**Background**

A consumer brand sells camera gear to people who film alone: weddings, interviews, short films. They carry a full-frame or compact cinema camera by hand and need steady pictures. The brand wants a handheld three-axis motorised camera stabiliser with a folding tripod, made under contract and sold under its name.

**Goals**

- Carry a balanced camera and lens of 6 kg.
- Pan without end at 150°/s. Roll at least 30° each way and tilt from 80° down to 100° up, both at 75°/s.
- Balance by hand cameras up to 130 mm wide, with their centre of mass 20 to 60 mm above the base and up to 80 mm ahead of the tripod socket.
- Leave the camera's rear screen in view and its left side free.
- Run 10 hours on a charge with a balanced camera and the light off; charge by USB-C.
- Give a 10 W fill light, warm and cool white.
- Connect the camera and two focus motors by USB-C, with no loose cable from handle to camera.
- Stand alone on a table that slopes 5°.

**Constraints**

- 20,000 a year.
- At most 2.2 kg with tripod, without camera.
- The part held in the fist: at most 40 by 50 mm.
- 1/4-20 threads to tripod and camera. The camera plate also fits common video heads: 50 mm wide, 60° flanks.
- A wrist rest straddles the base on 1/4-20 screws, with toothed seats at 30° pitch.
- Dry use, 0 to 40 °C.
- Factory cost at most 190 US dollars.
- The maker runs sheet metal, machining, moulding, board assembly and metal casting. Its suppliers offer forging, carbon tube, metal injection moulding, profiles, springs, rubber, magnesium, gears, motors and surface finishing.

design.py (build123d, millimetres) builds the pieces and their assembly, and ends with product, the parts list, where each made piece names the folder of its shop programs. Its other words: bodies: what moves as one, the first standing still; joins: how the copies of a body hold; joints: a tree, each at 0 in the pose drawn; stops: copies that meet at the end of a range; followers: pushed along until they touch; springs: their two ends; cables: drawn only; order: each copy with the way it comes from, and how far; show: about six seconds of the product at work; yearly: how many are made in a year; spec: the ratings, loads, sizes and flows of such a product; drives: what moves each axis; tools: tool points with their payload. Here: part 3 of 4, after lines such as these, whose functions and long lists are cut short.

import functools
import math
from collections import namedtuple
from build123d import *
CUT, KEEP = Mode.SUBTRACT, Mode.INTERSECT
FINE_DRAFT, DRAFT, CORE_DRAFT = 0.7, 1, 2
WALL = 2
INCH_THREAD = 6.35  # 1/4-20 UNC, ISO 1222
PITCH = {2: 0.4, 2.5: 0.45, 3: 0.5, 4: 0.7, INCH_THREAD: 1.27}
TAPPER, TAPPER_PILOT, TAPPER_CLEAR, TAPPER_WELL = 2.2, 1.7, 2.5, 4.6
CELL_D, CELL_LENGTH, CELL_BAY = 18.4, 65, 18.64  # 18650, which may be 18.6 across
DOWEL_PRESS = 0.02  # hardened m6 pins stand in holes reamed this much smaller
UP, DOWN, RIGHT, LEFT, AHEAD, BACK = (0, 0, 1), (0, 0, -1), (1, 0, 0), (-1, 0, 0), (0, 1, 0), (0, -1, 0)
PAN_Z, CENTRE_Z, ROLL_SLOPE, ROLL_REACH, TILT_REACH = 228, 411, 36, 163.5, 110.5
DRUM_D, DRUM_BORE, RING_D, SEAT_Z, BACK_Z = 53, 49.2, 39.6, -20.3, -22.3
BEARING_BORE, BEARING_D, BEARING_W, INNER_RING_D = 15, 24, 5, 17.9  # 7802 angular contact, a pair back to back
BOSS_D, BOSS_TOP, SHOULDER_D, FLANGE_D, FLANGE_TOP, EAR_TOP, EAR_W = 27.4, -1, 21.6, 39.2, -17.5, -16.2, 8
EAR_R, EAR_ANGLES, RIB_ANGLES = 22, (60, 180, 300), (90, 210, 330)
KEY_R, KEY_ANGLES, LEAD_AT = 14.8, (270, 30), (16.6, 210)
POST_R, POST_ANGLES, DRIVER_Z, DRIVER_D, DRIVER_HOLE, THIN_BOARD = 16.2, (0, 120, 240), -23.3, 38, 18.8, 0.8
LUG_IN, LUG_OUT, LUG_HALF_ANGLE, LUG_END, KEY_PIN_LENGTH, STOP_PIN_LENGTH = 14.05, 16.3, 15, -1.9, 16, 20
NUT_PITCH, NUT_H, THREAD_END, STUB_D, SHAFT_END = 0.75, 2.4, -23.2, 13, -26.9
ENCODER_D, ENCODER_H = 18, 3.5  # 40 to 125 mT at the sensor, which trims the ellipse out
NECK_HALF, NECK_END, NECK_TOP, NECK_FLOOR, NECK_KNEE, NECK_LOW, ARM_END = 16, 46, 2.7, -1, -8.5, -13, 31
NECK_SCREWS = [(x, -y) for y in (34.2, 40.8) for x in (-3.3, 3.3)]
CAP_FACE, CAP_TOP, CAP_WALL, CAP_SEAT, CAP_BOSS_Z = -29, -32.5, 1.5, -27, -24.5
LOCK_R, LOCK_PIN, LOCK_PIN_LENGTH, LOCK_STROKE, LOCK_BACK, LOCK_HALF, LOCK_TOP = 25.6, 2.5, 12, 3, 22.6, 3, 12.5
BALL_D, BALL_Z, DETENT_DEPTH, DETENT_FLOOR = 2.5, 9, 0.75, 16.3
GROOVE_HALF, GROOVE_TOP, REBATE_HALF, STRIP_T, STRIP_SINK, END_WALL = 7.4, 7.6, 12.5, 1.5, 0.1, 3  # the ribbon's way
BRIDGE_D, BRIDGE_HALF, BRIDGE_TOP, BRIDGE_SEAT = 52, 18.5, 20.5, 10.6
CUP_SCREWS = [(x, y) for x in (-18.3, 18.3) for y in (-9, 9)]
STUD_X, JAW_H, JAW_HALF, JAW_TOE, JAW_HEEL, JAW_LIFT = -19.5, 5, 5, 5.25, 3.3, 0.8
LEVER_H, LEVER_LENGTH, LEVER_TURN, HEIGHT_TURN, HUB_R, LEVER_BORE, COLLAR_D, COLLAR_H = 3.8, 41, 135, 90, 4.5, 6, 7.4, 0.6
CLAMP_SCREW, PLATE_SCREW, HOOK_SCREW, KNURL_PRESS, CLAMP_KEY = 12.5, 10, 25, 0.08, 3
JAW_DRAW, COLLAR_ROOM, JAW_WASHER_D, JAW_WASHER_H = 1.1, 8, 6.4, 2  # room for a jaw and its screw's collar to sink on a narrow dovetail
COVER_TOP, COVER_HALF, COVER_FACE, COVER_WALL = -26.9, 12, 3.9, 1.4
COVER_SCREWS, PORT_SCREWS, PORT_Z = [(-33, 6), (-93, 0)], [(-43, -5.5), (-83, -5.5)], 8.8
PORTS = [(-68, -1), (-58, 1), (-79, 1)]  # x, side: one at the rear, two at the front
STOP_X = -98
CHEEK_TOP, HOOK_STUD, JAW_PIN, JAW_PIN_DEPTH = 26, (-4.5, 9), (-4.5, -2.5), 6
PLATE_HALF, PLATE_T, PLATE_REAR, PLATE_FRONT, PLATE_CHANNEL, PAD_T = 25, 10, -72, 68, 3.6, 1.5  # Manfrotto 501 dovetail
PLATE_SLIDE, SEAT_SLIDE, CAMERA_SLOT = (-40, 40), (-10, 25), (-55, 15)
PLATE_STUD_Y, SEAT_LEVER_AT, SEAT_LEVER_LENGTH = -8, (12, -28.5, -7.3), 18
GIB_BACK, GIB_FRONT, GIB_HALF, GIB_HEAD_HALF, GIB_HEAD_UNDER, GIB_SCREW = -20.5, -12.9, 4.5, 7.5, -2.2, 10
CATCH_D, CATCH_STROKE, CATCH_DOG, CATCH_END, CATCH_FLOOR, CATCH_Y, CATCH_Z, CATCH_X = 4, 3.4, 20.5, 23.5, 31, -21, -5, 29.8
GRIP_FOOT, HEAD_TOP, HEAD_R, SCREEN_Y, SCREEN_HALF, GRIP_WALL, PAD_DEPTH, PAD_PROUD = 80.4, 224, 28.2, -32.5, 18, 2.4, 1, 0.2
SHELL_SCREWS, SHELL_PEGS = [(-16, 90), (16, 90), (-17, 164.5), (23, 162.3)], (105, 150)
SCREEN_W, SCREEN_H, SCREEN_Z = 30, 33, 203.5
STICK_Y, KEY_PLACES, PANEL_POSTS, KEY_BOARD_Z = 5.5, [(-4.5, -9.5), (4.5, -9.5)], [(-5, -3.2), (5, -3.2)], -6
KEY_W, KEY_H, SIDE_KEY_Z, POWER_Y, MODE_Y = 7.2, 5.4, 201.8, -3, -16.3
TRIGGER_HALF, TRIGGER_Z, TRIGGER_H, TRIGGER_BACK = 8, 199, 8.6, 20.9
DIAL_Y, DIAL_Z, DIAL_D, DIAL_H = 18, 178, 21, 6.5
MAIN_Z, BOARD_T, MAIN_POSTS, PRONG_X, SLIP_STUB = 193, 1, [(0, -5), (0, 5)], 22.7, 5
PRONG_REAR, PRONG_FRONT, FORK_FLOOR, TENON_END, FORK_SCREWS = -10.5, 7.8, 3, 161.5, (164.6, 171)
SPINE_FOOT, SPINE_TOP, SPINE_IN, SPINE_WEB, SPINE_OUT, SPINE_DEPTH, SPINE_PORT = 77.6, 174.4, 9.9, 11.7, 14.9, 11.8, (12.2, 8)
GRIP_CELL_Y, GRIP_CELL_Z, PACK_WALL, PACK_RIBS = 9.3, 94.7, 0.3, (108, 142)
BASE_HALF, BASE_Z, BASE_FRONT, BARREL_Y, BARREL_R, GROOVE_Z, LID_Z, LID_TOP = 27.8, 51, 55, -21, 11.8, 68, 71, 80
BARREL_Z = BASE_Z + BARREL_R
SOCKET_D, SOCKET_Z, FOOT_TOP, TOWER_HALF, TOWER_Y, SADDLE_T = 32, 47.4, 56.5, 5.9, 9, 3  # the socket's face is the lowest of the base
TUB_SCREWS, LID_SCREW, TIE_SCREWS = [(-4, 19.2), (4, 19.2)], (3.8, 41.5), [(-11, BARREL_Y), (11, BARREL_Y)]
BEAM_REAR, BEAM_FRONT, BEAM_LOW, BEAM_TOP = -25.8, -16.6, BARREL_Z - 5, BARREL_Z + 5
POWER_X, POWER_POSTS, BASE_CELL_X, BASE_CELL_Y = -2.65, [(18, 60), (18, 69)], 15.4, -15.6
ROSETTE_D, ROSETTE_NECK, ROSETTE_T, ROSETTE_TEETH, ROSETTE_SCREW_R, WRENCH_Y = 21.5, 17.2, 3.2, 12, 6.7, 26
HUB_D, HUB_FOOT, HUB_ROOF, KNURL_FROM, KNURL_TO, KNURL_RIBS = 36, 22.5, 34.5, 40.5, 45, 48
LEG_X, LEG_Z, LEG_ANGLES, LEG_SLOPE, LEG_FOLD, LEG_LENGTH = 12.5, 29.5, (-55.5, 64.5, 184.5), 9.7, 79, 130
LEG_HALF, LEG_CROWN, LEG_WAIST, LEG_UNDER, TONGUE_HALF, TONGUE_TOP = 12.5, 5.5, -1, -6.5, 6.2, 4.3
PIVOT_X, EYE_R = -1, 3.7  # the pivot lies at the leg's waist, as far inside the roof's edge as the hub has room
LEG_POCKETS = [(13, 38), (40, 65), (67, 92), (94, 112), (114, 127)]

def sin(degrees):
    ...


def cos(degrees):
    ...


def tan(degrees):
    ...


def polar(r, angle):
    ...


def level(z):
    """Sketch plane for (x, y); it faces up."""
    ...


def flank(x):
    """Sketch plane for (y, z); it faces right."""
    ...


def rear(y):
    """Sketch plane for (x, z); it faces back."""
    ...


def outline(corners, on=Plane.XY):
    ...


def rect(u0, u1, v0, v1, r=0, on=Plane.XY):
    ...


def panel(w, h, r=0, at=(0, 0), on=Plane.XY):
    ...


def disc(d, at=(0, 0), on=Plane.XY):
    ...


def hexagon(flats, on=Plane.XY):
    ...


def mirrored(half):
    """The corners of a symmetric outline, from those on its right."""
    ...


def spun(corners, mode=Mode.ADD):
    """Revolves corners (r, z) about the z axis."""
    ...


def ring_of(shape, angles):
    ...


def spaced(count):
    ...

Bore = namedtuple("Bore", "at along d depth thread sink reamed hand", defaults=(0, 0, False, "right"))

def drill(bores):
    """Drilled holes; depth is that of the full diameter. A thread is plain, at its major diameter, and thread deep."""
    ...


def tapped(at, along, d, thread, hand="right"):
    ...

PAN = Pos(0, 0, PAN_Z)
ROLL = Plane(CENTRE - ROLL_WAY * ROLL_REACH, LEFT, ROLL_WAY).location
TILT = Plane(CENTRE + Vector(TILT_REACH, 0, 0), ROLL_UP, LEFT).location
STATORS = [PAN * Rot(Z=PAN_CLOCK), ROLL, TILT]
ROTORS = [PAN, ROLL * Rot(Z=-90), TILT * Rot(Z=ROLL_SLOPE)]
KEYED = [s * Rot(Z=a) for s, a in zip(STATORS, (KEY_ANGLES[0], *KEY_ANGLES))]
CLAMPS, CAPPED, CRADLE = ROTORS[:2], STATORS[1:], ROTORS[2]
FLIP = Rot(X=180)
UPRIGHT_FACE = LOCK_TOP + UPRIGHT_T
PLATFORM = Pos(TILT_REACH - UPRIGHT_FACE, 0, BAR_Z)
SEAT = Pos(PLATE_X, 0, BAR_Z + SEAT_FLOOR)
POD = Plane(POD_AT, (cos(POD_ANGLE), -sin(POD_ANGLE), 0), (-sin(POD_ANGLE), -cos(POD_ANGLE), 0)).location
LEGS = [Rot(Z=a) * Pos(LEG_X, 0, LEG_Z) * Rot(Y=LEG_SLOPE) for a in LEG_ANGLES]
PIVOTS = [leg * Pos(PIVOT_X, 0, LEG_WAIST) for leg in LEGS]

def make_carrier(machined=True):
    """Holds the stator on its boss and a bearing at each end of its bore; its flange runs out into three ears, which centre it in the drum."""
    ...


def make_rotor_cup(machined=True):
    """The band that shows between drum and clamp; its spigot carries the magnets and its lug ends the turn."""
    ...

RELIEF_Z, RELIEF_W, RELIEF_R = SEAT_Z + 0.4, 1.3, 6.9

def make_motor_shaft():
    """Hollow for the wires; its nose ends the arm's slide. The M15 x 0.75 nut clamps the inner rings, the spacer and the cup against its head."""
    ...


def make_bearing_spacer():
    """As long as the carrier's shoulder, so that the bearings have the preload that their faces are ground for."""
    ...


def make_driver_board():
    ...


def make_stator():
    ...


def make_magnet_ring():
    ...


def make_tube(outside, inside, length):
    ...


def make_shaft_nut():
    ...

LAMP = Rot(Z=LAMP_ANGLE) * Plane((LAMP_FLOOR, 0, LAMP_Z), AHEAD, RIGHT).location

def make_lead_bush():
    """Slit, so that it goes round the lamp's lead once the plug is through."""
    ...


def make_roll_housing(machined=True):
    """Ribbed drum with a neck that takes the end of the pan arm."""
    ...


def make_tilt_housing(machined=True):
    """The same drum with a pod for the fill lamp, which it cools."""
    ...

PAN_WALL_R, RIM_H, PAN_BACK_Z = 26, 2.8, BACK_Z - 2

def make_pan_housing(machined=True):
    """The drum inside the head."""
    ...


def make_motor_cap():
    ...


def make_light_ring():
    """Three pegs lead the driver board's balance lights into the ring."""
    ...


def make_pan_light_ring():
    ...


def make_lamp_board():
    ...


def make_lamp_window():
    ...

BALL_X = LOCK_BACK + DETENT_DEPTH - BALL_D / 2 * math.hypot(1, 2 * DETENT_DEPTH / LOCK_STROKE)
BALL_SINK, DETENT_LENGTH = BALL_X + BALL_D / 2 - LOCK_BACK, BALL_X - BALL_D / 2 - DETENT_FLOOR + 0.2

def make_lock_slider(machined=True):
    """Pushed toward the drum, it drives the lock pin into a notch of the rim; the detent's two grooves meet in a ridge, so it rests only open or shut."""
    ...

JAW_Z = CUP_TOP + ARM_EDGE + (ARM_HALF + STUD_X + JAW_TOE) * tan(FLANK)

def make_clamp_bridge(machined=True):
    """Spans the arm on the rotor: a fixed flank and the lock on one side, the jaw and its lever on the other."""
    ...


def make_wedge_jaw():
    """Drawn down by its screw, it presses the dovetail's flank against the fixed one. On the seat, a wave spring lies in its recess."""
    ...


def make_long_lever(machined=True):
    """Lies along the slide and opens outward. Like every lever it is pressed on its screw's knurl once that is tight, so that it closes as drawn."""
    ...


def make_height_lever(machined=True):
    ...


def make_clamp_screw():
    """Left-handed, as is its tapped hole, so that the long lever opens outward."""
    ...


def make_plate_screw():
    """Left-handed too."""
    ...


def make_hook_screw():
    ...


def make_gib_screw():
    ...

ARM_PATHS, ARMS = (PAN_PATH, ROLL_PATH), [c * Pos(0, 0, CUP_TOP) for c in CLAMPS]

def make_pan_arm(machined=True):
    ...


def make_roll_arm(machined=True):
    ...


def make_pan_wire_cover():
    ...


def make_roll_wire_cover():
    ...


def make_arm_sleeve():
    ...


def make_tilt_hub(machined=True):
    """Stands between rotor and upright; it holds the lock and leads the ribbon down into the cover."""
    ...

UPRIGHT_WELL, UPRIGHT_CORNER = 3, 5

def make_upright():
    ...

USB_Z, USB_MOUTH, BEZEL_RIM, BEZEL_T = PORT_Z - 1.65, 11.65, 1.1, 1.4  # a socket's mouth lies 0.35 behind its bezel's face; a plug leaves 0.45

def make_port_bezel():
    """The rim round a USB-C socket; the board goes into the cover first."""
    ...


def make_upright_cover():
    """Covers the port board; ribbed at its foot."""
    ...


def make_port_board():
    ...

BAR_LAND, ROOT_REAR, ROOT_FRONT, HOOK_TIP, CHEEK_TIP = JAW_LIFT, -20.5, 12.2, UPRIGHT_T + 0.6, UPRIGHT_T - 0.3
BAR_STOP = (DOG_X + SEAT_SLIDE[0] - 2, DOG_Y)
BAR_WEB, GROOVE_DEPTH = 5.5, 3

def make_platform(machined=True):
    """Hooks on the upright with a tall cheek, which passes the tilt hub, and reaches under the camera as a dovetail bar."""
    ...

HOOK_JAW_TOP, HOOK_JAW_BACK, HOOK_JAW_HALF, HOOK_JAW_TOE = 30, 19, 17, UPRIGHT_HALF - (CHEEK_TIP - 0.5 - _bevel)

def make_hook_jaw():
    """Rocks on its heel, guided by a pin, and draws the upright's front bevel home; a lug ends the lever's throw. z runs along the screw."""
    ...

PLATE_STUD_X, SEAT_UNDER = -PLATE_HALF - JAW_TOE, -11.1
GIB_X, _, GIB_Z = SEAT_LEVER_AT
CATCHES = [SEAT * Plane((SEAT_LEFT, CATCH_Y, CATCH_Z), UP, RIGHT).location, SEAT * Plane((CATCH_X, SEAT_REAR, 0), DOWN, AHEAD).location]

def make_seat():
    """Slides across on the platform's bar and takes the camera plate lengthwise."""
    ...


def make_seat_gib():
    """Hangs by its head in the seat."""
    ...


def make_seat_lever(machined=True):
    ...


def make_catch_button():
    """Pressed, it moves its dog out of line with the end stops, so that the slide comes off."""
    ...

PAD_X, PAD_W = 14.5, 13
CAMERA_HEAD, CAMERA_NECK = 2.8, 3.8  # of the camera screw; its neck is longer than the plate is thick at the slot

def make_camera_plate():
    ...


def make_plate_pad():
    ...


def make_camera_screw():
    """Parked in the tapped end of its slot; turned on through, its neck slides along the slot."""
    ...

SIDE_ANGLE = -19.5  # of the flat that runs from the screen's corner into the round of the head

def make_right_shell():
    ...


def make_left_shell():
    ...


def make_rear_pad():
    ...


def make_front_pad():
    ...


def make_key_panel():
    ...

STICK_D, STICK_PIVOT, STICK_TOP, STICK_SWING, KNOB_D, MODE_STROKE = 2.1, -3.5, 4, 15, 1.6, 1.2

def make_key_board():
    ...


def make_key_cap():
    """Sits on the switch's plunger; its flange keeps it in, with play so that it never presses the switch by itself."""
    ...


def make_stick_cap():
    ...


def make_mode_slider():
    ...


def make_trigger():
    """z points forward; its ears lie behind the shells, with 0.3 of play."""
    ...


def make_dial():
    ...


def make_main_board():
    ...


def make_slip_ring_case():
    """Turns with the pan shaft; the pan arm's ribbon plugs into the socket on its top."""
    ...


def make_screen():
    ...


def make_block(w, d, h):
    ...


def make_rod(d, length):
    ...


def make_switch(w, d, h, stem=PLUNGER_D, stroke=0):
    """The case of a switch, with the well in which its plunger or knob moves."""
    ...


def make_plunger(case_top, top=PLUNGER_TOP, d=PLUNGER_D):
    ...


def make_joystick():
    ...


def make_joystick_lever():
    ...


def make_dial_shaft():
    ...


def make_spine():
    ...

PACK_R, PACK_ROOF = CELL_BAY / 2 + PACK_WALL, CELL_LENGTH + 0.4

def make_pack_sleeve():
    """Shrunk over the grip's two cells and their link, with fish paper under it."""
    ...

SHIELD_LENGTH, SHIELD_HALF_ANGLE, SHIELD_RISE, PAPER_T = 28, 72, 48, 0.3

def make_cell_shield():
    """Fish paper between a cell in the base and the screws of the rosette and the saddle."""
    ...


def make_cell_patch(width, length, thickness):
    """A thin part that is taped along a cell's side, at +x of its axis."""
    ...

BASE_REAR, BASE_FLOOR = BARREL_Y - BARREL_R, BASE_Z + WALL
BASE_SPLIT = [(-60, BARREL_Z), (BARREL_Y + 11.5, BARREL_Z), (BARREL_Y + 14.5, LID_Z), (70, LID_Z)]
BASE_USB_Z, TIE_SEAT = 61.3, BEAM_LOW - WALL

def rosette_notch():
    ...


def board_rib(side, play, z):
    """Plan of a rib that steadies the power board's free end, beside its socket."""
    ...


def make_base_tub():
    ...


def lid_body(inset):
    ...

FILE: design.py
LID_OPENING = (30.6, 38.6, 8)


def make_base_lid():
    with BuildPart() as lid:
        add(lid_body(0))
        add(lid_body(WALL), mode=CUT)
        extrude(outline([*BASE_SPLIT, (70, 50), (-60, 50)], flank(-40)), 80, mode=CUT)
        add(rosette_notch(), mode=CUT)
        extrude(panel(*LID_OPENING, on=level(LID_TOP - 2.6)), 2.6, mode=CUT)
        extrude(board_rib(-1, 0.09, GROOVE_Z), 6, taper=-FINE_DRAFT)
        for at, top, foot in ((LID_SCREW, 75.8, BASE_FLOOR), *((at, 78.4, BEAM_TOP) for at in TIE_SCREWS)):
            extrude(disc(4.4, at, level(foot)), top - foot, taper=-FINE_DRAFT)
            extrude(disc(TAPPER_PILOT + 0.05, at, level(foot)), 7.8, taper=0.6, mode=CUT)
    return lid.part


TOWER_TOP, FOOT_FRONT = SPINE_FOOT - SADDLE_T, 21.4
TOWER_POCKET_D, TOWER_POCKET_TOP = 6, TOWER_TOP - 8.6  # cored from below, so that the saddle's threads run through
ROSETTE_X, ROSETTE_ROOT, ROSETTE_SEAT, TOOTH_FROM, TOOTH_GAP, TOOTH_DEPTH = BASE_HALF + 0.1, -2.8, 0.8, 7.4, 1.6, 0.7
ROSETTES = [Plane((s * ROSETTE_X, BARREL_Y, BARREL_Z), UP, (s, 0, 0)).location for s in (1, -1)]
ROSETTE_SCREWS = [polar(ROSETTE_SCREW_R, a) for a in spaced(4)]
BASE_PLATE_BORES = [
    tapped((0, 0, SOCKET_Z), UP, INCH_THREAD, 10), *(tapped((0, y, TOWER_TOP), DOWN, 4, 12) for y in (-TOWER_Y, TOWER_Y)),
    *(tapped((x, y, BASE_FLOOR), UP, 2, 4.4) for x, y in TUB_SCREWS), *(tapped((POWER_X, y, z), LEFT, 2, 4.4) for y, z in POWER_POSTS),
    *(Bore((x, y, BEAM_TOP), DOWN, TAPPER_CLEAR, BEAM_TOP - BEAM_LOW + 0.5) for x, y in TIE_SCREWS),
    *(tapped(tuple((place * Pos(u, v)).position), tuple(-Plane(place).z_dir), d, deep) for place in ROSETTES for (u, v), d, deep in (((0, 0), INCH_THREAD, 7), *((at, 2, 3.6) for at in ROSETTE_SCREWS))),
]


def make_rosette():
    """Toothed seat for the wrist rest, round a 1/4-20 thread in the beam; four screws hold it, with their heads below the grooves."""
    with BuildPart() as seat:
        extrude(disc(ROSETTE_D), ROSETTE_T, taper=4)
        extrude(ring_of(-rect(TOOTH_FROM, 13, -TOOTH_GAP / 2, TOOTH_GAP / 2, 0.7, level(ROSETTE_T)), spaced(ROSETTE_TEETH)), TOOTH_DEPTH, taper=10, mode=CUT)
        extrude([disc(4.1, at, level(ROSETTE_SEAT)) for at in ROSETTE_SCREWS], ROSETTE_T - ROSETTE_SEAT, taper=-CORE_DRAFT, mode=CUT)
        extrude([disc(6.6), *(disc(2.2, at) for at in ROSETTE_SCREWS)], ROSETTE_T, taper=-CORE_DRAFT, mode=CUT)
    return seat.part


def beam_flange():
    """Ends the beam, in the base's wall, and takes a rosette."""
    with BuildPart() as flange:
        spun([(0, ROSETTE_ROOT), (4, ROSETTE_ROOT), (ROSETTE_NECK / 2, ROSETTE_ROOT + 0.2), (ROSETTE_NECK / 2, 0), (0, 0)])
    return flange.part


def make_base_plate(machined=True):
    """The tripod socket, a tower between the cells for the spine and the power board, and a beam through the barrel to the rosettes. Inside the base"""
    with BuildPart() as plate:
        floor, beam_half = level(BASE_FLOOR), ROSETTE_X + ROSETTE_ROOT + 0.5
        extrude(-disc(SOCKET_D, on=floor), BASE_FLOOR - SOCKET_Z, taper=CORE_DRAFT)
        extrude(rect(-7.2, 7.2, -14, FOOT_FRONT, 2, floor), FOOT_TOP - BASE_FLOOR, taper=CORE_DRAFT)
        tower = [(TOWER_HALF, -13, 2), (TOWER_HALF, -5.8, 1), (4.6, -3.6, 1), (4.6, 3.6, 1), (TOWER_HALF, 5.8, 1), (TOWER_HALF, 13, 2)]
        extrude(outline(mirrored(tower), floor), TOWER_TOP - BASE_FLOOR, taper=FINE_DRAFT)
        extrude(rect(-TOWER_HALF - 0.1, POWER_X + 0.05, 11, 20.8, 0.8, floor), 72 - BASE_FLOOR, taper=FINE_DRAFT)
        extrude(rect(-beam_half, beam_half, BEAM_REAR, BEAM_FRONT, on=level(BEAM_LOW)), BEAM_TOP - BEAM_LOW, taper=FINE_DRAFT)
        extrude(-rect(-5.6, 5.6, BARREL_Y, BEAM_FRONT, on=level(BEAM_LOW)), BEAM_LOW - BASE_FLOOR, taper=DRAFT)
        extrude(rect(-5.3, 5.3, BEAM_FRONT - 1.5, -11, on=floor), BEAM_TOP - BASE_FLOOR, taper=FINE_DRAFT)
        add([place * beam_flange() for place in ROSETTES])
        extrude(-rect(-2.8, 2.8, -23.3, -14, 1.5, level(BEAM_TOP)), 7.5, taper=CORE_DRAFT, mode=CUT)
        extrude(-disc(5, on=level(TOWER_TOP)), TOWER_TOP - SOCKET_Z - 15, taper=CORE_DRAFT, mode=CUT)
        extrude([disc(TOWER_POCKET_D, (0, y), level(SOCKET_Z)) for y in (-TOWER_Y, TOWER_Y)], TOWER_POCKET_TOP - SOCKET_Z, taper=CORE_DRAFT, mode=CUT)
        if machined:
            drill(BASE_PLATE_BORES)
        else:
            extrude([-disc(3.1, (0, y), level(TOWER_TOP)) for y in (-TOWER_Y, TOWER_Y)], 9, taper=CORE_DRAFT, mode=CUT)
            extrude(disc(4.7, on=level(SOCKET_Z)), 11, taper=CORE_DRAFT, mode=CUT)
    return plate.part


SADDLE_SIDE = [(17, -14.3, 4), (17, -3.2, 1), (12.2, -3.2, 1.5), (12.2, 3.2, 1.5), (17, 3.2, 1), (17, 14.3, 4)]
SADDLE = mirrored(SADDLE_SIDE)
FOOT_SCREWS = [(s * SPINE_PORT[0], t * SPINE_PORT[1]) for s in (1, -1) for t in (-1, 1)]
SADDLE_HOLES = [*((4.3, (0, y)) for y in (-TOWER_Y, TOWER_Y)), *((3.3, at) for at in FOOT_SCREWS)]


def make_saddle():
    """Screwed under the spine's rails and onto the tower."""
    with BuildPart() as saddle:
        extrude(outline(SADDLE), SADDLE_T)
        extrude([disc(*hole) for hole in SADDLE_HOLES], SADDLE_T, mode=CUT)
    return saddle.part


POWER_BOARD = [(14, 56.8, 1), (31, 56.8), (33, 54), (BASE_FRONT - WALL - 0.4, 54, 1), (BASE_FRONT - WALL - 0.4, 72.2, 1), (14, 72.2, 1)]
POWER_SOCKETS = {"grip": (25.8, 69), "supply": (34.3, 69), "grip heat": (41, 69), "charger": (47.2, 69.5), "base": (26, 69), "base heat": (33.4, 69)}  # along the top edge; the base pack's on the back


def make_power_board():
    with BuildPart() as board:
        extrude(outline(POWER_BOARD), BOARD_T)
        extrude([disc(2.2, at) for at in POWER_POSTS], BOARD_T, mode=CUT)
    return board.part


WRENCH_HALF = 4
WRENCH = [(-23, -WRENCH_HALF, 1), (8, -WRENCH_HALF, 3), (11, -6.5, 4), (23, -6.5, 6), (23, 6.5, 6), (11, 6.5, 4), (8, WRENCH_HALF, 3), (-23, WRENCH_HALF, 1)]
WRENCH_EYE, WRENCH_T = (5, (16.5, 0)), 1.5


def make_wrench():
    """Fits the camera screw's slot; a magnet holds it under the base."""
    with BuildPart() as wrench:
        extrude(outline(WRENCH), WRENCH_T)
        extrude(disc(*WRENCH_EYE), WRENCH_T, mode=CUT)
    return wrench.part


# ---------------------------------------------------------------- tripod

PIN_D, PIN_LENGTH, WAVE_T, WAVE_ROOM, BOLT_FLATS, BOLT_LENGTH = 3, 22, 0.8, 0.8, 11.1, 19.05
PIVOT_R, PIVOT_Z = LEG_X + PIVOT_X * cos(LEG_SLOPE) + LEG_WAIST * sin(LEG_SLOPE), LEG_Z - PIVOT_X * sin(LEG_SLOPE) + LEG_WAIST * cos(LEG_SLOPE)
TRIPOD_BORES = [Bore(tuple(Vector(PIVOT_R, -15, PIVOT_Z).rotate(Axis.Z, a)), tuple(Vector(AHEAD).rotate(Axis.Z, a)), PIN_D - DOWEL_PRESS, 30, reamed=True) for a in spaced(3)]


def make_tripod_hub(machined=True):
    """The roofs of its three pockets stop the open legs; a hexagon pocket turns the tripod screw."""
    with BuildPart() as hub:
        r = HUB_D / 2
        spun([(0, HUB_FOOT), (r - 0.35, HUB_FOOT, 1.5), (r - 0.05, KNURL_TO), (r - 0.6, KNURL_TO), (r - 0.8, SOCKET_Z), (0, SOCKET_Z)])
        extrude(ring_of(-rect(r - 0.8, r + 0.5, -0.6, 0.6, on=level(KNURL_TO)), spaced(KNURL_RIBS)), KNURL_TO - KNURL_FROM, taper=CORE_DRAFT)
        spun([(6.4, SOCKET_Z), (6.9, HUB_ROOF + 3.5, 1), (14.3, HUB_ROOF + 3.5, 1), (14.8, SOCKET_Z)], CUT)
        extrude(hexagon(BOLT_FLATS + 0.6, level(HUB_FOOT)), HUB_ROOF - HUB_FOOT, taper=DRAFT, mode=CUT)
        spun([(0, HUB_ROOF), (3.8, HUB_ROOF), (3.4, SOCKET_Z), (0, SOCKET_Z)], CUT)
        roof = lambda x: LEG_Z + TONGUE_TOP / cos(LEG_SLOPE) - (x - LEG_X) * tan(LEG_SLOPE)
        with BuildPart(mode=Mode.PRIVATE) as pocket:
            extrude(rect(7.3, 22, -TONGUE_HALF - WAVE_ROOM, TONGUE_HALF + WAVE_ROOM, 0.8, level(HUB_FOOT)), 14, taper=DRAFT)
            extrude(outline([(6, roof(6)), (23, roof(23)), (23, 40), (6, 40)], rear(10)), 20, mode=CUT)
        add(ring_of(pocket.part, spaced(3)), mode=CUT)
        extrude([disc(5.2, polar(12.4, a + 60), level(HUB_FOOT)) for a in spaced(3)], HUB_ROOF - HUB_FOOT, taper=CORE_DRAFT, mode=CUT)
        if machined:
            drill(TRIPOD_BORES)
    return hub.part


LEG_R = (LEG_HALF ** 2 + (LEG_CROWN - LEG_WAIST) ** 2) / (2 * (LEG_CROWN - LEG_WAIST))
LEG_BORES = [Bore((PIVOT_X, -TONGUE_HALF, LEG_WAIST), AHEAD, PIN_D + 0.1, 2 * TONGUE_HALF + 0.8)]
INLAY, INLAY_T = (15, 126, -9, 9), 0.9


def leg_crown(inset, x0, x1):
    """The round back of a leg, drawn in by inset."""
    return Solid.make_cylinder(LEG_R - inset, x1 - x0, Plane((x0, 0, LEG_CROWN - LEG_R), DOWN, RIGHT))


def make_leg(machined=True):
    """Its tongue is cored out below the pivot only, so that the pin bears on its whole width."""
    with BuildPart() as leg:
        add(leg_crown(0, 5, LEG_LENGTH + 1))
        extrude(outline(mirrored([(9.5, LEG_UNDER), (LEG_HALF, LEG_WAIST), (LEG_HALF + 1, 8)]), flank(0)), 140, mode=KEEP)
        extrude(outline([(8.9, LEG_UNDER), (LEG_LENGTH - 1, LEG_UNDER), (LEG_LENGTH, LEG_WAIST), (LEG_LENGTH - 0.3, 2, 5), (LEG_LENGTH - 3.2, 7), (10.5, 7), (8.6, LEG_WAIST)], rear(15)), 30, mode=KEEP)
        with BuildPart():
            end, low = PIVOT_X - EYE_R, LEG_WAIST - EYE_R
            extrude(outline([(end, TONGUE_TOP, TONGUE_TOP - LEG_WAIST), (end, low, EYE_R), (6, low), (10, -6), (12, -6), (12, 3.2), (9, 3.2), (7, TONGUE_TOP)], rear(8)), 16)
            extrude(outline(mirrored([(TONGUE_HALF - 0.1, -7), (TONGUE_HALF, LEG_WAIST), (TONGUE_HALF - 0.1, 6)]), flank(-6)), 20, mode=KEEP)
        extrude(rect(-6, 10.5, -2.4, 2.4, 0.8, level(LEG_UNDER)), LEG_WAIST - LEG_UNDER, taper=DRAFT, mode=CUT)
        with BuildPart(mode=CUT):
            extrude([rect(x0, x1, -8, 8, 1.2, level(LEG_UNDER)) for x0, x1 in LEG_POCKETS], 11, taper=DRAFT)
            add(leg_crown(INLAY_T + 1.9, 0, 140), mode=KEEP)
        with BuildPart(mode=CUT):
            extrude(rect(*INLAY, 2), 7)
            add(leg_crown(INLAY_T, 0, 140), mode=CUT)
        if machined:
            drill(LEG_BORES)
    return leg.part


def make_leg_inlay():
    with BuildPart() as inlay:
        x0, x1, y0, y1 = INLAY
        extrude(rect(x0 + 0.25, x1 - 0.25, y0 + 0.25, y1 - 0.25, 1.8), 7)
        add(leg_crown(-0.2, 0, 140), mode=KEEP)
        add(leg_crown(INLAY_T, 0, 140), mode=CUT)
    return inlay.part


def make_foot():
    with BuildPart() as foot:
        x0, x1 = LEG_POCKETS[-1]
        floor = lambda x: (x * sin(LEG_SLOPE) - LEG_Z) / cos(LEG_SLOPE)
        extrude(-rect(x0 - 1, x1 + 1, -9, 9, 2, level(LEG_UNDER)), 7, taper=5)
        extrude(outline([(x0 - 2, LEG_UNDER - 0.6), (x1 - 2, floor(x1 - 2)), (x1 + 2, floor(x1 + 2)), (x1 + 2, -20), (x0 - 2, -20)], rear(10)), 20, mode=CUT)
        extrude(rect(x0 + 0.03, x1 - 0.03, -7.97, 7.97, 1.2, level(LEG_UNDER)), 2, taper=DRAFT)
    return foot.part


# ---------------------------------------------------------------- standard parts; a screw's shank points to -z


@functools.cache
def make_screw(kind, d, length):
    """Socket cap, button, countersunk or pan head."""
    head_d, head_h = {"cap": {2: (3.8, 2), 2.5: (4.5, 2.5), 4: (7, 4)}, "button": {2.5: (4.7, 1.4), 3: (5.7, 1.65)}, "sunk": {2.5: (5.6, 0)},
                      "pan": {2: (4, 1.6), TAPPER: (4.2, 1.8)}}[kind][d]
    r, rim = d / 2, head_d / 2
    head = {"cap": [(r, 0), (rim, 0), (rim, head_h - 0.2), (rim - 0.2, head_h)], "sunk": [(r, r - rim), (rim, 0)]}.get(kind, [(r, 0), (rim, 0), (rim, head_h * 0.35), (rim * 0.85, head_h * 0.75), (rim * 0.55, head_h)])
    with BuildPart() as screw:
        spun([(0, -length), (r * 0.77, -length), (r, -length + r * 0.23), *head, (0, head_h)])
        if kind == "pan":
            extrude([-panel(w, h, on=level(head_h)) for w, h in ((d, 0.5), (0.5, d))], 0.9, mode=CUT)
        else:
            across = (0.78 if kind == "cap" else 0.62) * d
            extrude(-outline([polar(across / 2 / cos(30), a) for a in spaced(6)], level(head_h)), d * 0.42, mode=CUT)
    return screw.part


def make_tripod_screw():
    with BuildPart() as screw:
        r = INCH_THREAD / 2
        extrude(hexagon(BOLT_FLATS), 4)
        spun([(0, -BOLT_LENGTH), (r * 0.77, -BOLT_LENGTH), (r, r * 0.23 - BOLT_LENGTH), (r, 0), (0, 0)])
    return screw.part


@functools.cache
def make_pin(d, length):
    with BuildPart() as pin:
        spun([(0, 0), (d * 0.4, 0), (d / 2, d * 0.1), (d / 2, length - d * 0.1), (d * 0.4, length), (0, length)])
    return pin.part


def make_heat_insert():
    with BuildPart() as insert:
        spun([(1, 0), (1.5, 0), (1.5, -3), (1, -3)])
    return insert.part


def make_cell():
    with BuildPart() as cell:
        r = CELL_D / 2
        spun([(0, 0), (r - 0.4, 0), (r, 0.5), (r, 63.3), (r - 0.4, 63.8), (3.3, 63.8), (3.3, CELL_LENGTH), (0, CELL_LENGTH)])
    return cell.part


def make_ball():
    with BuildPart() as ball:
        Sphere(BALL_D / 2)
    return ball.part


DETENT_D, DETENT_WIRE, CATCH_SPRING_D, CATCH_WIRE = 2.4, 0.35, 3.6, 0.35


def make_detent_spring():
    return make_tube(DETENT_D, DETENT_D - 2 * DETENT_WIRE, DETENT_LENGTH)


def make_catch_spring():
    return make_tube(CATCH_SPRING_D, CATCH_SPRING_D - 2 * CATCH_WIRE, CATCH_FLOOR - CATCH_END)


# ---------------------------------------------------------------- places

JAWS = [*(c * Pos(STUD_X, 0, JAW_Z) for c in CLAMPS), SEAT * Pos(PLATE_STUD_X, PLATE_STUD_Y, JAW_LIFT)]

HOOK_JAW = PLATFORM * Plane((0, 0, HOOK_STUD[1]), RIGHT, AHEAD).location
LEVERS = {"pan": JAWS[0] * Pos(0, 0, JAW_H), "roll": JAWS[1] * Pos(0, 0, JAW_H), "plate": JAWS[2] * Pos(0, 0, JAW_H),
          "height": HOOK_JAW * Pos(HOOK_STUD[0], 0, HOOK_JAW_TOP) * Rot(Z=180), "seat": SEAT * Plane(SEAT_LEVER_AT, DOWN, BACK).location}
WEDGED, ON_COLLAR = ("pan", "roll", "plate"), Pos(0, 0, COLLAR_H)
GUARDS = [Pos(x, BEAM_FRONT, BEAM_LOW) * Rot(X=FINE_DRAFT - 90) * Pos(0, BEAM_LOW - BARREL_Z, 0) for x in (-BASE_CELL_X, BASE_CELL_X)]
BEARING_Z = (BOSS_TOP - BEARING_W, SEAT_Z)
ALONG_X, ALONG_Y = Rot(Y=90), Rot(X=-90)
SIDE_WAY = Vector(*polar(1, SIDE_ANGLE))
MODE = Plane((((HEAD_R - MODE_Y * SIDE_WAY.Y) / SIDE_WAY.X), MODE_Y, SIDE_KEY_Z), (-SIDE_WAY.Y, SIDE_WAY.X, 0), SIDE_WAY).location * Pos(-0.4, 0, 0)
POWER_KEY = Plane((PRONG_X + 2.4, POWER_Y, SIDE_KEY_Z), AHEAD, RIGHT).location
KEYS, STICK = [*(POD * Pos(x, y, 0) for x, y in KEY_PLACES), POWER_KEY], POD * Pos(0, STICK_Y, STICK_PIVOT)
TRIGGER_SWITCH = Pos(0, TRIGGER_BACK - 5.2, MAIN_Z + BOARD_T + 1.75) * ALONG_Y
SCREEN = Plane((0, SCREEN_Y + 2.3, SCREEN_Z), RIGHT, BACK).location
TRIGGER = Plane((0, TRIGGER_BACK, TRIGGER_Z), RIGHT, AHEAD).location
DIAL, POWER = Pos(0, DIAL_Y, DIAL_Z), flank(POWER_X).location
CELLS = [Pos(-BASE_CELL_X, BASE_CELL_Y + CELL_LENGTH, BARREL_Z) * Rot(X=90), Pos(BASE_CELL_X, BASE_CELL_Y, BARREL_Z) * ALONG_Y,
         Pos(0, -GRIP_CELL_Y, GRIP_CELL_Z), Pos(0, GRIP_CELL_Y, GRIP_CELL_Z + CELL_LENGTH) * FLIP]
FUSE, THERMISTOR, PACK_PAD = (3.2, 12, 1), (2.4, 6, 1), (2 * GRIP_CELL_Y, CELL_LENGTH - 5, SPINE_IN - PACK_R + 0.12)
SHIELDS = [Plane((s * BASE_CELL_X, BASE_CELL_Y + 0.4, BARREL_Z), (s * cos(SHIELD_RISE), 0, sin(SHIELD_RISE)), AHEAD).location for s in (-1, 1)]
FUSES = [CELLS[1] * Rot(Z=225) * Pos(0, 0, 3), CELLS[2] * Rot(Z=45) * Pos(0, 0, 50)]
THERMISTORS = [CELLS[0] * Rot(Z=45) * Pos(0, 0, 5), CELLS[2] * Rot(Z=135) * Pos(0, 0, 30)]
BOTH_SIDES = [Pos(), Rot(Z=180)]
BEZELS = [CRADLE * Pos(x, 0, 0) * Rot(Z=90 + 90 * side) * rear(BEZEL_T - COVER_HALF).location for x, side in PORTS]

if __name__ == "__main__":
    leg, leg_inlay, foot, cell, key_cap = make_leg(), make_leg_inlay(), make_foot(), make_cell(), make_key_cap()
    carrier, stator, magnet_ring, rotor_cup, motor_shaft, shaft_nut = make_carrier(), make_stator(), make_magnet_ring(), make_rotor_cup(), make_motor_shaft(), make_shaft_nut()
    outer_ring, inner_ring, encoder_magnet = make_tube(BEARING_D, 18.4, BEARING_W), make_tube(INNER_RING_D, BEARING_BORE, BEARING_W), make_tube(ENCODER_D, STUB_D + 0.04, ENCODER_H)
    driver_board, motor_cap, light_ring, lock_slider, ball, detent_spring = make_driver_board(), make_motor_cap(), make_light_ring(), make_lock_slider(), make_ball(), make_detent_spring()
    clamp_bridge, wedge_jaw, long_lever, clamp_screw = make_clamp_bridge(), make_wedge_jaw(), make_long_lever(), make_clamp_screw()
    spine, rosette, bearing_spacer, port_bezel = make_spine(), make_rosette(), make_bearing_spacer(), make_port_bezel()
    catch_button, catch_spring, plate_pad, key_switch = make_catch_button(), make_catch_spring(), make_plate_pad(), make_switch(4.5, 4.5, 3.6)
    assembly = Compound(children=[
        Rot(Z=LEG_ANGLES[0]) * make_tripod_hub(),  # Tripod hub-1
        *[place * leg for place in LEGS],  # Leg
        *[place * leg_inlay for place in LEGS],  # Leg inlay
        *[place * foot for place in LEGS],  # Foot
        *[place * Pos(0, -PIN_LENGTH / 2, 0) * ALONG_Y * make_pin(PIN_D, PIN_LENGTH) for place in PIVOTS],  # Leg pin
        *[place * Pos(0, y, 0) * ALONG_Y * make_tube(7, 3.2, WAVE_T) for place in PIVOTS for y in (TONGUE_HALF, -TONGUE_HALF - WAVE_T)],  # Leg washer
        Pos(0, 0, HUB_ROOF) * Rot(Z=LEG_ANGLES[0]) * FLIP * make_tripod_screw(),  # Tripod screw-1
        Pos() * make_base_plate(),  # Base plate-1
        Pos() * make_base_tub(),  # Base tub-1
        Pos() * make_base_lid(),  # Base lid-1
        *[place * rosette for place in ROSETTES],  # Rosette
        *[place * Pos(*at, ROSETTE_SEAT) * make_screw("pan", 2, 3) for place in ROSETTES for at in ROSETTE_SCREWS],  # Rosette screw
        *[place * make_block(18, 9.6, PAPER_T) for place in GUARDS],  # Cell guard
        POWER * make_power_board(),  # Power board-1
        *[POWER * Pos(*at, BOARD_T) * make_screw("pan", 2, 3) for at in POWER_POSTS],  # Power board screw
        *[Pos(x, y, BASE_Z) * FLIP * make_screw("pan", 2, 5) for x, y in TUB_SCREWS],  # Tub screw
        Pos(*LID_SCREW, BASE_Z) * FLIP * make_screw("pan", TAPPER, 8),  # Lid screw-1
        *[Pos(x, y, TIE_SEAT) * FLIP * make_screw("pan", TAPPER, 19) for x, y in TIE_SCREWS],  # Tie screw
        Pos(0, WRENCH_Y, BASE_Z) * make_rod(6, 2),  # Wrench magnet-1
        Pos(0, WRENCH_Y, BASE_Z - WRENCH_T) * make_wrench(),  # Wrench-1
        *[place * cell for place in CELLS],  # Cell
        *[place * make_cell_patch(*FUSE) for place in FUSES],  # Strap fuse
        *[place * make_cell_shield() for place in SHIELDS],  # Cell shield
        *[place * make_cell_patch(*THERMISTOR) for place in THERMISTORS],  # Cell thermistor
        Pos(0, 0, GRIP_CELL_Z) * make_pack_sleeve(),  # Pack sleeve-1
        *[side * Pos(0, 0, GRIP_CELL_Z + CELL_LENGTH / 2) * flank(PACK_R).location * make_block(*PACK_PAD) for side in BOTH_SIDES],  # Pack pad
        *[side * spine for side in BOTH_SIDES],  # Spine
        Pos(0, 0, TOWER_TOP) * make_saddle(),  # Saddle-1
        *[Pos(x, y, TOWER_TOP) * FLIP * make_screw("button", 3, 12) for x, y in FOOT_SCREWS],  # Foot screw
        *[Pos(0, y, SPINE_FOOT) * make_screw("cap", 4, 10) for y in (-TOWER_Y, TOWER_Y)],  # Tower screw
        *[side * Pos(SPINE_WEB, 0, z) * ALONG_X * make_screw("button", 3, 6) for side in BOTH_SIDES for z in FORK_SCREWS],  # Fork screw
        Pos() * make_right_shell(),  # Right shell-1
        Pos() * make_left_shell(),  # Left shell-1
        *[Pos(-2.5, y, z) * Rot(Y=-90) * make_screw("pan", TAPPER, 8) for y, z in SHELL_SCREWS],  # Shell screw
        Pos() * make_rear_pad(),  # Rear pad-1
        Pos() * make_front_pad(),  # Front pad-1
        Pos(0, 0, MAIN_Z) * make_main_board(),  # Main board-1
        *[Pos(x, y, MAIN_Z + BOARD_T) * make_screw("pan", 2, 5) for x, y in MAIN_POSTS],  # Main board screw
        SCREEN * make_screen(),  # Screen-1
        POD * make_key_panel(),  # Key panel-1
        POD * Pos(0, 0, KEY_BOARD_Z - THIN_BOARD) * make_key_board(),  # Key board-1
        *[POD * Pos(x, y, KEY_BOARD_Z - THIN_BOARD) * FLIP * make_screw("pan", TAPPER, 6.5) for x, y in PANEL_POSTS],  # Key board screw
        STICK * make_joystick(),  # Joystick-1
        STICK * make_joystick_lever(),  # Joystick lever-1
        POD * Pos(0, STICK_Y, 0) * make_stick_cap(),  # Stick cap-1
        *[place * Pos(0, 0, KEY_BOARD_Z) * key_switch for place in KEYS[:2]],  # Key switch
        *[place * make_plunger(KEY_BOARD_Z + 3.6) for place in KEYS[:2]],  # Key plunger
        *[place * key_cap for place in KEYS],  # Key cap
        POWER_KEY * Pos(0, 0, -2.4) * make_switch(5, 5, 0.8),  # Power switch-1
        POWER_KEY * make_plunger(-1.6),  # Power plunger-1
        MODE * Pos(0, 0, -WALL - 2.5) * make_switch(13, 6.8, 2.5, KNOB_D, MODE_STROKE),  # Mode switch-1
        MODE * make_plunger(-WALL, -0.4, KNOB_D),  # Mode knob-1
        MODE * Pos(0, 0, -1.7) * make_mode_slider(),  # Mode slider-1
        TRIGGER * make_trigger(),  # Trigger-1
        TRIGGER_SWITCH * make_switch(6, 3.5, 3.2),  # Trigger switch-1
        TRIGGER_SWITCH * make_plunger(3.2, 4),  # Trigger plunger-1
        Pos(0, DIAL_Y, MAIN_Z - 4.5) * make_block(9, 8.4, 4.5),  # Dial encoder-1
        DIAL * make_dial_shaft(),  # Dial shaft-1
        DIAL * make_dial(),  # Dial-1
        PAN * make_pan_housing(),  # Pan housing-1
        PAN * make_pan_light_ring(),  # Pan light ring-1
        PAN * Pos(0, 0, SHAFT_END) * make_slip_ring_case(),  # Slip ring case-1
        Pos(0, 0, MAIN_Z) * make_rod(SLIP_STUB, PAN_Z + SHAFT_END - MAIN_Z),  # Slip ring core-1
        *[place * carrier for place in STATORS],  # Carrier
        *[place * stator for place in KEYED],  # Stator
        KEYED[0] * Pos(KEY_R, 0, SEAT_Z) * make_pin(2, KEY_PIN_LENGTH),  # Key pin-1
        *[place * Pos(KEY_R, 0, SEAT_Z) * make_pin(2, STOP_PIN_LENGTH) for place in KEYED[1:]],  # Stop pin
        *[place * Pos(0, 0, z) * outer_ring for place in STATORS for z in BEARING_Z],  # Bearing outer ring
        *[place * Pos(0, 0, z) * inner_ring for place in ROTORS for z in BEARING_Z],  # Bearing inner ring
        *[place * Pos(0, 0, SEAT_Z + BEARING_W) * bearing_spacer for place in ROTORS],  # Bearing spacer
        *[place * rotor_cup for place in ROTORS],  # Rotor cup
        *[place * magnet_ring for place in ROTORS],  # Magnet ring
        *[place * motor_shaft for place in ROTORS],  # Motor shaft
        *[place * Pos(0, 0, SEAT_Z - NUT_H) * shaft_nut for place in ROTORS],  # Shaft nut
        *[place * Pos(0, 0, THREAD_END - ENCODER_H) * encoder_magnet for place in ROTORS],  # Encoder magnet
        *[place * Pos(0, 0, DRIVER_Z) * FLIP * driver_board for place in STATORS],  # Driver board
        *[place * Pos(*polar(POST_R, a), DRIVER_Z - THIN_BOARD) * FLIP * make_screw("pan", 2, 5) for place in STATORS for a in POST_ANGLES],  # Driver screw
        *[STATORS[0] * Pos(*polar(EAR_R, a), PAN_BACK_Z) * FLIP * make_screw("button", 2.5, 8) for a in EAR_ANGLES],  # Pan motor screw
        *[place * Pos(*polar(EAR_R, a), BACK_Z) * FLIP * make_screw("button", 2.5, 6) for place in CAPPED for a in EAR_ANGLES],  # Carrier screw
        *[place * lock_slider for place in ROTORS],  # Lock slider
        *[place * Pos(LOCK_R, 0, LOCK_TOP - LOCK_PIN_LENGTH) * make_pin(LOCK_PIN, LOCK_PIN_LENGTH) for place in ROTORS],  # Lock pin
        *[place * Pos(BALL_X, 0, BALL_Z) * ball for place in ROTORS],  # Detent ball
        *[place * Pos(DETENT_FLOOR, 0, BALL_Z) * ALONG_X * detent_spring for place in ROTORS],  # Detent spring
        ROLL * make_roll_housing(),  # Roll housing-1
        TILT * make_tilt_housing(),  # Tilt housing-1
        *[place * motor_cap for place in CAPPED],  # Motor cap
        *[place * Pos(0, 0, CAP_FACE + 0.4) * light_ring for place in CAPPED],  # Light ring
        *[place * Pos(*polar(EAR_R, a), CAP_SEAT) * FLIP * make_screw("pan", 2, 6) for place in CAPPED for a in RIB_ANGLES],  # Cap screw
        *[place * Pos(x, y, NECK_LOW + GROOVE_TOP) * FLIP * make_screw("button", 3, 8) for place in CAPPED for x, y in NECK_SCREWS],  # Neck screw
        TILT * LAMP * make_lead_bush(),  # Lead bush-1
        TILT * LAMP * make_lamp_board(),  # Lamp board-1
        TILT * LAMP * Pos(0, 5, BOARD_T) * make_block(2, 1.25, 0.8),  # Lamp thermistor-1
        TILT * LAMP * make_lamp_window(),  # Lamp window-1
        ARMS[0] * make_pan_arm(),  # Pan arm-1
        ARMS[1] * make_roll_arm(),  # Roll arm-1
        ARMS[1] * make_arm_sleeve(),  # Arm sleeve-1
        ARMS[0] * make_pan_wire_cover(),  # Pan wire cover-1
        ARMS[1] * make_roll_wire_cover(),  # Roll wire cover-1
        *[place * clamp_bridge for place in CLAMPS],  # Clamp bridge
        *[place * Pos(x, y, BRIDGE_SEAT) * make_screw("cap", 2.5, 10) for place in CLAMPS for x, y in CUP_SCREWS],  # Bridge screw
        *[place * wedge_jaw for place in JAWS],  # Wedge jaw
        SEAT * Pos(PLATE_STUD_X, PLATE_STUD_Y, 0) * make_tube(JAW_WASHER_D, 4.2, JAW_WASHER_H),  # Jaw washer-1
        *[LEVERS[n] * clamp_screw for n in ("pan", "roll")],  # Clamp screw
        LEVERS["plate"] * make_plate_screw(),  # Plate screw-1
        *[LEVERS[n] * ON_COLLAR * long_lever for n in WEDGED],  # Long lever
        CRADLE * make_tilt_hub(),  # Tilt hub-1
        CRADLE * make_upright(),  # Upright-1
        *[CRADLE * Pos(x, y, UPRIGHT_FACE) * make_screw("sunk", 2.5, 18) for x, y in CUP_SCREWS],  # Upright screw
        CRADLE * Pos(STOP_X, -6, UPRIGHT_FACE) * make_screw("cap", 2.5, 6),  # Height stop-1
        CRADLE * make_upright_cover(),  # Upright cover-1
        *[CRADLE * Pos(x, y, UPRIGHT_FACE - UPRIGHT_WELL) * make_screw("pan", TAPPER, 9.5) for x, y in COVER_SCREWS],  # Cover screw
        CRADLE * Pos(0, 0, PORT_Z + BOARD_T) * FLIP * make_port_board(),  # Port board-1
        *[CRADLE * Pos(x, y, PORT_Z) * make_heat_insert() for x, y in PORT_SCREWS],  # Port board insert
        *[CRADLE * Pos(x, y, PORT_Z + BOARD_T) * make_screw("pan", 2, 4) for x, y in PORT_SCREWS],  # Port board screw
        *[place * port_bezel for place in BEZELS],  # Port bezel
        PLATFORM * make_platform(),  # Platform-1
        HOOK_JAW * make_hook_jaw(),  # Hook jaw-1
        PLATFORM * Pos(JAW_PIN[0], ROOT_FRONT - JAW_PIN_DEPTH, JAW_PIN[1]) * ALONG_Y * make_pin(LOCK_PIN, LOCK_PIN_LENGTH),  # Jaw pin-1
        LEVERS["height"] * make_hook_screw(),  # Hook screw-1
        LEVERS["height"] * ON_COLLAR * make_height_lever(),  # Height lever-1
        PLATFORM * Pos(*BAR_STOP, -BAR_WEB) * FLIP * make_screw("cap", 2, 5),  # Seat stop-1
        SEAT * make_seat(),  # Seat-1
        SEAT * Pos(GIB_X, 0, 0) * make_seat_gib(),  # Seat gib-1
        LEVERS["seat"] * make_gib_screw(),  # Gib screw-1
        LEVERS["seat"] * ON_COLLAR * make_seat_lever(),  # Seat lever-1
        *[place * catch_button for place in CATCHES],  # Catch button
        *[place * Pos(-1.9, 0, CATCH_DOG) * ALONG_X * make_pin(2, 10) for place in CATCHES],  # Catch dog
        *[place * Pos(0, 0, CATCH_END) * catch_spring for place in CATCHES],  # Catch spring
        SEAT * make_camera_plate(),  # Camera plate-1
        *[SEAT * Pos(x, (PLATE_REAR + PLATE_FRONT) / 2, PLATE_T - 0.5) * plate_pad for x in (-PAD_X, PAD_X)],  # Plate pad
        SEAT * Pos(0, CAMERA_SLOT[1], CAMERA_HEAD + 0.2) * make_camera_screw(),  # Camera screw-1
    ])


# ---------------------------------------------------------------- product

AXES = ("pan", "roll", "tilt")
PAINT, PLASTIC, RUBBER, ANODISED = "#29292b paint", "#2b2b2d plastic", "#1e1e1f rubber", "#262628 anodised aluminium"
CAST, MOULDED, PROFILE = "aluminium A380", "PC-ABS", "aluminium 6063-T6"
MADE = {
    (CAST, PAINT): ["Tripod hub", "Base plate", "Pan housing", "Roll housing", "Tilt housing", "Rotor cup", "Clamp bridge", "Tilt hub", "Platform", "Pan arm", "Roll arm"],
    (CAST, "aluminium"): ["Carrier"],
    ("zinc", PAINT): ["Lock slider", "Wedge jaw", "Hook jaw", "Seat gib", "Long lever", "Height lever", "Rosette"],
    ("zinc", "#c9c5bd paint"): ["Seat lever"],
    (PROFILE, ANODISED): ["Upright", "Seat", "Camera plate", "Spine"],
    ("aluminium 5052-H32", ANODISED): ["Pan wire cover", "Roll wire cover"],
    (MOULDED, PLASTIC): ["Base tub", "Base lid", "Right shell", "Left shell", "Key panel", "Key cap", "Mode slider", "Trigger", "Dial", "Motor cap", "Upright cover", "Port bezel"],
    ("PA6-GF30", PLASTIC): ["Leg"],
    ("TPE", RUBBER): ["Stick cap"],
    ("PC", "#3c3d40 plastic"): ["Light ring", "Pan light ring"],
    ("PC", "clear"): ["Lamp window"],
    ("rubber EPDM", RUBBER): ["Leg inlay", "Foot", "Rear pad", "Front pad", "Arm sleeve", "Plate pad"],
    ("free-cutting steel 11SMnPb30", "blackened steel"): ["Motor shaft", "Bearing spacer"],
    ("bolt steel 23MnB4", "blackened steel"): ["Clamp screw", "Plate screw", "Hook screw", "Gib screw"],
    ("steel DC01", "blackened steel"): ["Wrench"],
    ("structural steel S355", "blackened steel"): ["Saddle"],
    ("stainless steel 304", "stainless steel"): ["Catch button", "Detent spring", "Catch spring"],
    ("FR4", "green"): ["Driver board", "Power board", "Main board", "Key board", "Port board", "Lamp board"],
}
SCREWS = {  # the machine screws have a locking patch
    "Power board screw": "ISO7045 M2x3", "Tub screw": "ISO7045 M2x5", "Lid screw": "TAPPING 2.2x8", "Tie screw": "TAPPING 2.2x19", "Foot screw": "ISO7380 M3x12", "Tower screw": "ISO4762 M4x10", "Fork screw": "ISO7380 M3x6", "Shell screw": "TAPPING 2.2x8",
    "Main board screw": "ISO7045 M2x5", "Key board screw": "TAPPING 2.2x6.5", "Driver screw": "ISO7045 M2x5", "Carrier screw": "ISO7380 M2.5x6", "Pan motor screw": "ISO7380 M2.5x8", "Cap screw": "ISO7045 M2x6", "Neck screw": "ISO7380 M3x8",
    "Bridge screw": "ISO4762 M2.5x10", "Upright screw": "ISO10642 M2.5x18", "Height stop": "ISO4762 M2.5x6", "Cover screw": "TAPPING 2.2x9.5", "Port board screw": "ISO7045 M2x4",
    "Seat stop": "ISO4762 M2x5", "Rosette screw": "ISO7045 M2x3",
}
STANDARD = {"Detent ball": "BALL 2.5", "Port board insert": "INSERT M2x3", "Wrench magnet": "MAGNET 6x2", "Cell": "CELL 18650"}
DOWELS = {"Leg pin": (PIN_D, PIN_LENGTH), "Key pin": (2, KEY_PIN_LENGTH), "Stop pin": (2, STOP_PIN_LENGTH), "Lock pin": (LOCK_PIN, LOCK_PIN_LENGTH), "Jaw pin": (LOCK_PIN, LOCK_PIN_LENGTH), "Catch dog": (2, 10)}
MOTOR = "frameless gimbal motor 4313, 24 slots 28 poles, 7.5 ohm, 14.8 V 1.6 A peak, 0.25 N m rated 0.5 N m peak"
BEARING = "angular contact ball bearing 7802 AC, 15 x 24 x 5, 25 degrees"
SLIP_RING, ENCODER = "capsule slip ring 10 mm, 8 ways 2 A, with socket and plug", "rotary encoder 9 mm, 24 detents"

CONTROLS = {  # the fixed and the moving part, with their grams; each has its own spring or detent
    "two-axis thumb joystick 10 mm, 10k": {"Joystick": 1, "Joystick lever": 0.2},
    "tact switch 4.5 x 4.5, 12 V 50 mA": {"Key switch": 0.15, "Key plunger": 0.02},
    "dome switch 5 x 5 on leads with a JST SH plug, 12 V 50 mA": {"Power switch": 0.1, "Power plunger": 0.02},
    "three-way slide switch on leads with a JST SH plug, 12 V 50 mA": {"Mode switch": 0.4, "Mode knob": 0.01},
    "side-push tact switch 6 x 3.5, 12 V 50 mA": {"Trigger switch": 0.2, "Trigger plunger": 0.01},
}


def unit(name, finish, material, grams, **more):
    return {"bought": name, "finish": finish, "material": material, "grams": grams, **more}


def thread(male, d, pitch, z0, z1, y=0):
    return [{"male": male, "d": d, "pitch": pitch, "from": [0, y, z0], "to": [0, y, z1]}]


PIECES = {
    **{n: {"folder": n.lower().replace(" ", "_"), "material": material, "finish": finish} for (material, finish), names in MADE.items() for n in names},
    **{n: {"bought": kind, "finish": "blackened steel"} for n, kind in SCREWS.items()},
    **{n: {"bought": kind} for n, kind in STANDARD.items()},
    **{n: unit(f"hardened dowel pin {d} m6 x {length}", "steel", "bearing steel 100Cr6", round(0.0062 * d * d * length, 2)) for n, (d, length) in DOWELS.items()},
    "Leg washer": unit("wave spring 7 x 3.2, free height 1.7, 50 N at 0.7", "stainless steel", "stainless spring steel 301", 0.05, flexible=True),
    "Jaw washer": unit("wave spring 6.4 x 4.2, five turns, free height 2.8, 6 N at 0.9, solid 0.7", "stainless steel", "stainless spring steel 301", 0.06, flexible=True),
    "Strap fuse": unit("strap fuse 7 A", "white plastic", "PBT-GF30", 0.2),
    "Cell thermistor": unit("film thermistor 10k NTC on leads with a plug", "#b9772c plastic", "PET", 0.1),
    "Lamp thermistor": unit("glass-coated chip thermistor 10k NTC, 2 x 1.25", "black plastic", "glass", 0.01),
    "Pack sleeve": unit("adhesive-lined shrink sleeve, 38 x 19 as shrunk", "blue plastic", "PVC", 2.8),
    "Pack pad": unit("self-adhesive foam pad 18.6 x 60 x 0.5", "black rubber", "foam", 0.1),
    "Cell shield": unit("self-adhesive fish paper 28 x 24 x 0.3", "dark green plastic", "card", 0.2),
    "Lead bush": unit("slit silicone grommet 8.5 x 3.3 for a five-way ribbon", "black rubber", "silicone", 0.04),
    "Cell guard": unit("self-adhesive fish paper 18 x 9.6 x 0.3", "dark green plastic", "card", 0.06),
    "Tripod screw": unit("hexagon screw 1/4-20 x 3/4 in", "stainless steel", "stainless steel 304", 8, threads=thread(True, INCH_THREAD, 1.27, 0, -BOLT_LENGTH)),
    "Camera screw": unit("captive camera screw 1/4-20", "stainless steel", "stainless steel 304", 3.5, threads=thread(True, INCH_THREAD, 1.27, CAMERA_NECK, 9)),
    "Shaft nut": unit("thin nut M15x0.75", "blackened steel", "steel", 1.8, threads=thread(False, BEARING_BORE, NUT_PITCH, 0, NUT_H)),
    "Bearing outer ring": unit(BEARING, "steel", "bearing steel 100Cr6", 5),
    "Bearing inner ring": unit(BEARING, "steel", "bearing steel 100Cr6", 2.6),
    "Stator": unit(MOTOR, "copper", "electrical steel M270-35A", 72),
    "Magnet ring": unit(MOTOR, "nickel", "steel", 38),
    "Encoder magnet": unit("diametric ring magnet 18 x 13 x 3.5", "nickel", "NdFeB", 3.2),
    "Slip ring case": unit(SLIP_RING, "black plastic", "PBT-GF30", 4),
    "Slip ring core": unit(SLIP_RING, "black plastic", "PBT-GF30", 0.5),
    "Screen": unit("colour touchscreen 1.22 in, 3.3 V 0.15 W", "#303134 plastic", "glass", 5),
    **{n: unit(kind, "black plastic", "PA6", grams) for kind, parts in CONTROLS.items() for n, grams in parts.items()},
    "Dial encoder": unit(ENCODER, "zinc steel", "steel", 1.2),
    "Dial shaft": unit(ENCODER, "zinc steel", "steel", 0.4),
}
PIECES["Motor shaft"]["threads"] = thread(True, BEARING_BORE, NUT_PITCH, THREAD_END, RELIEF_Z)
for name, length in (("Clamp screw", CLAMP_SCREW), ("Plate screw", PLATE_SCREW), ("Hook screw", HOOK_SCREW), ("Gib screw", GIB_SCREW)):
    PIECES[name]["threads"] = thread(True, 4, PITCH[4], -PITCH[4], -length)
PIECES["Camera plate"]["threads"] = thread(False, INCH_THREAD, 1.27, PLATE_T, PLATE_T - 3.5, CAMERA_SLOT[1])


def nth(k, *names, each=1):
    """The copies of these pieces that belong to the k-th of several like groups."""
    return [f"{name}-{k * each + i + 1}" for name in names for i in range(each)]


def at(place, *point):
    return [round(v, 4) for v in (place * Pos(*point)).position]


def toward(place, way=UP):
    return [round(b - a, 4) for a, b in zip(place.position, (place * Pos(*way)).position)]


KEY_PINS, HOUSINGS, ARM_NAMES = ["Key pin-1", "Stop pin-1", "Stop pin-2"], ["Pan housing-1", "Roll housing-1", "Tilt housing-1"], ["Pan arm-1", "Roll arm-1"]
WIRE_COVERS = ["Pan wire cover-1", "Roll wire cover-1"]
LOCK_HOMES, STATOR_BODIES = ["Clamp bridge-1", "Clamp bridge-2", "Tilt hub-1"], ["handle", "pan arm", "roll arm"]
LEVER_COPIES = {"pan": nth(0, "Long lever", "Clamp screw"), "roll": nth(1, "Long lever", "Clamp screw"), "plate": ["Long lever-3", "Plate screw-1"],
                "height": ["Height lever-1", "Hook screw-1"], "seat": ["Seat lever-1", "Gib screw-1"]}
LEVER_BODIES = {"pan": "pan rotor", "roll": "roll rotor", "plate": "seat", "height": "platform", "seat": "seat"}
LEVER_OPEN = {**dict.fromkeys(WEDGED, -LEVER_TURN), "height": HEIGHT_TURN, "seat": LEVER_TURN}  # only the height lever has a stop: the other slides stay captive with a lever wound out

BUTTONS = {  # where it is, the cap, the switch's plunger and its case
    "mode key": (KEYS[0], "Key cap-1", "Key plunger-1", "Key switch-1"), "record key": (KEYS[1], "Key cap-2", "Key plunger-2", "Key switch-2"),
    "power key": (POWER_KEY, "Key cap-3", "Power plunger-1", "Power switch-1"), "trigger": (TRIGGER_SWITCH, "Trigger-1", "Trigger plunger-1", "Trigger switch-1"),
}


def rotor_copies(k):
    return nth(k, "Rotor cup", "Magnet ring", "Motor shaft", "Shaft nut", "Encoder magnet", "Bearing spacer", "Detent spring") + nth(k, "Bearing inner ring", each=2) + [LOCK_HOMES[k]]


def arm_copies(k):
    return [ARM_NAMES[k], HOUSINGS[k + 1], KEY_PINS[k + 1], WIRE_COVERS[k], *nth(k, "Motor cap", "Light ring"), *nth(k, "Cap screw", "Carrier screw", each=3), *nth(k, "Neck screw", each=4),
            *nth(k + 1, "Carrier", "Stator", "Driver board"), *nth(k + 1, "Bearing outer ring", each=2), *nth(k + 1, "Driver screw", each=3)]


def clamp_copies(k):
    return nth(k, "Wedge jaw") + nth(k, "Bridge screw", each=4)
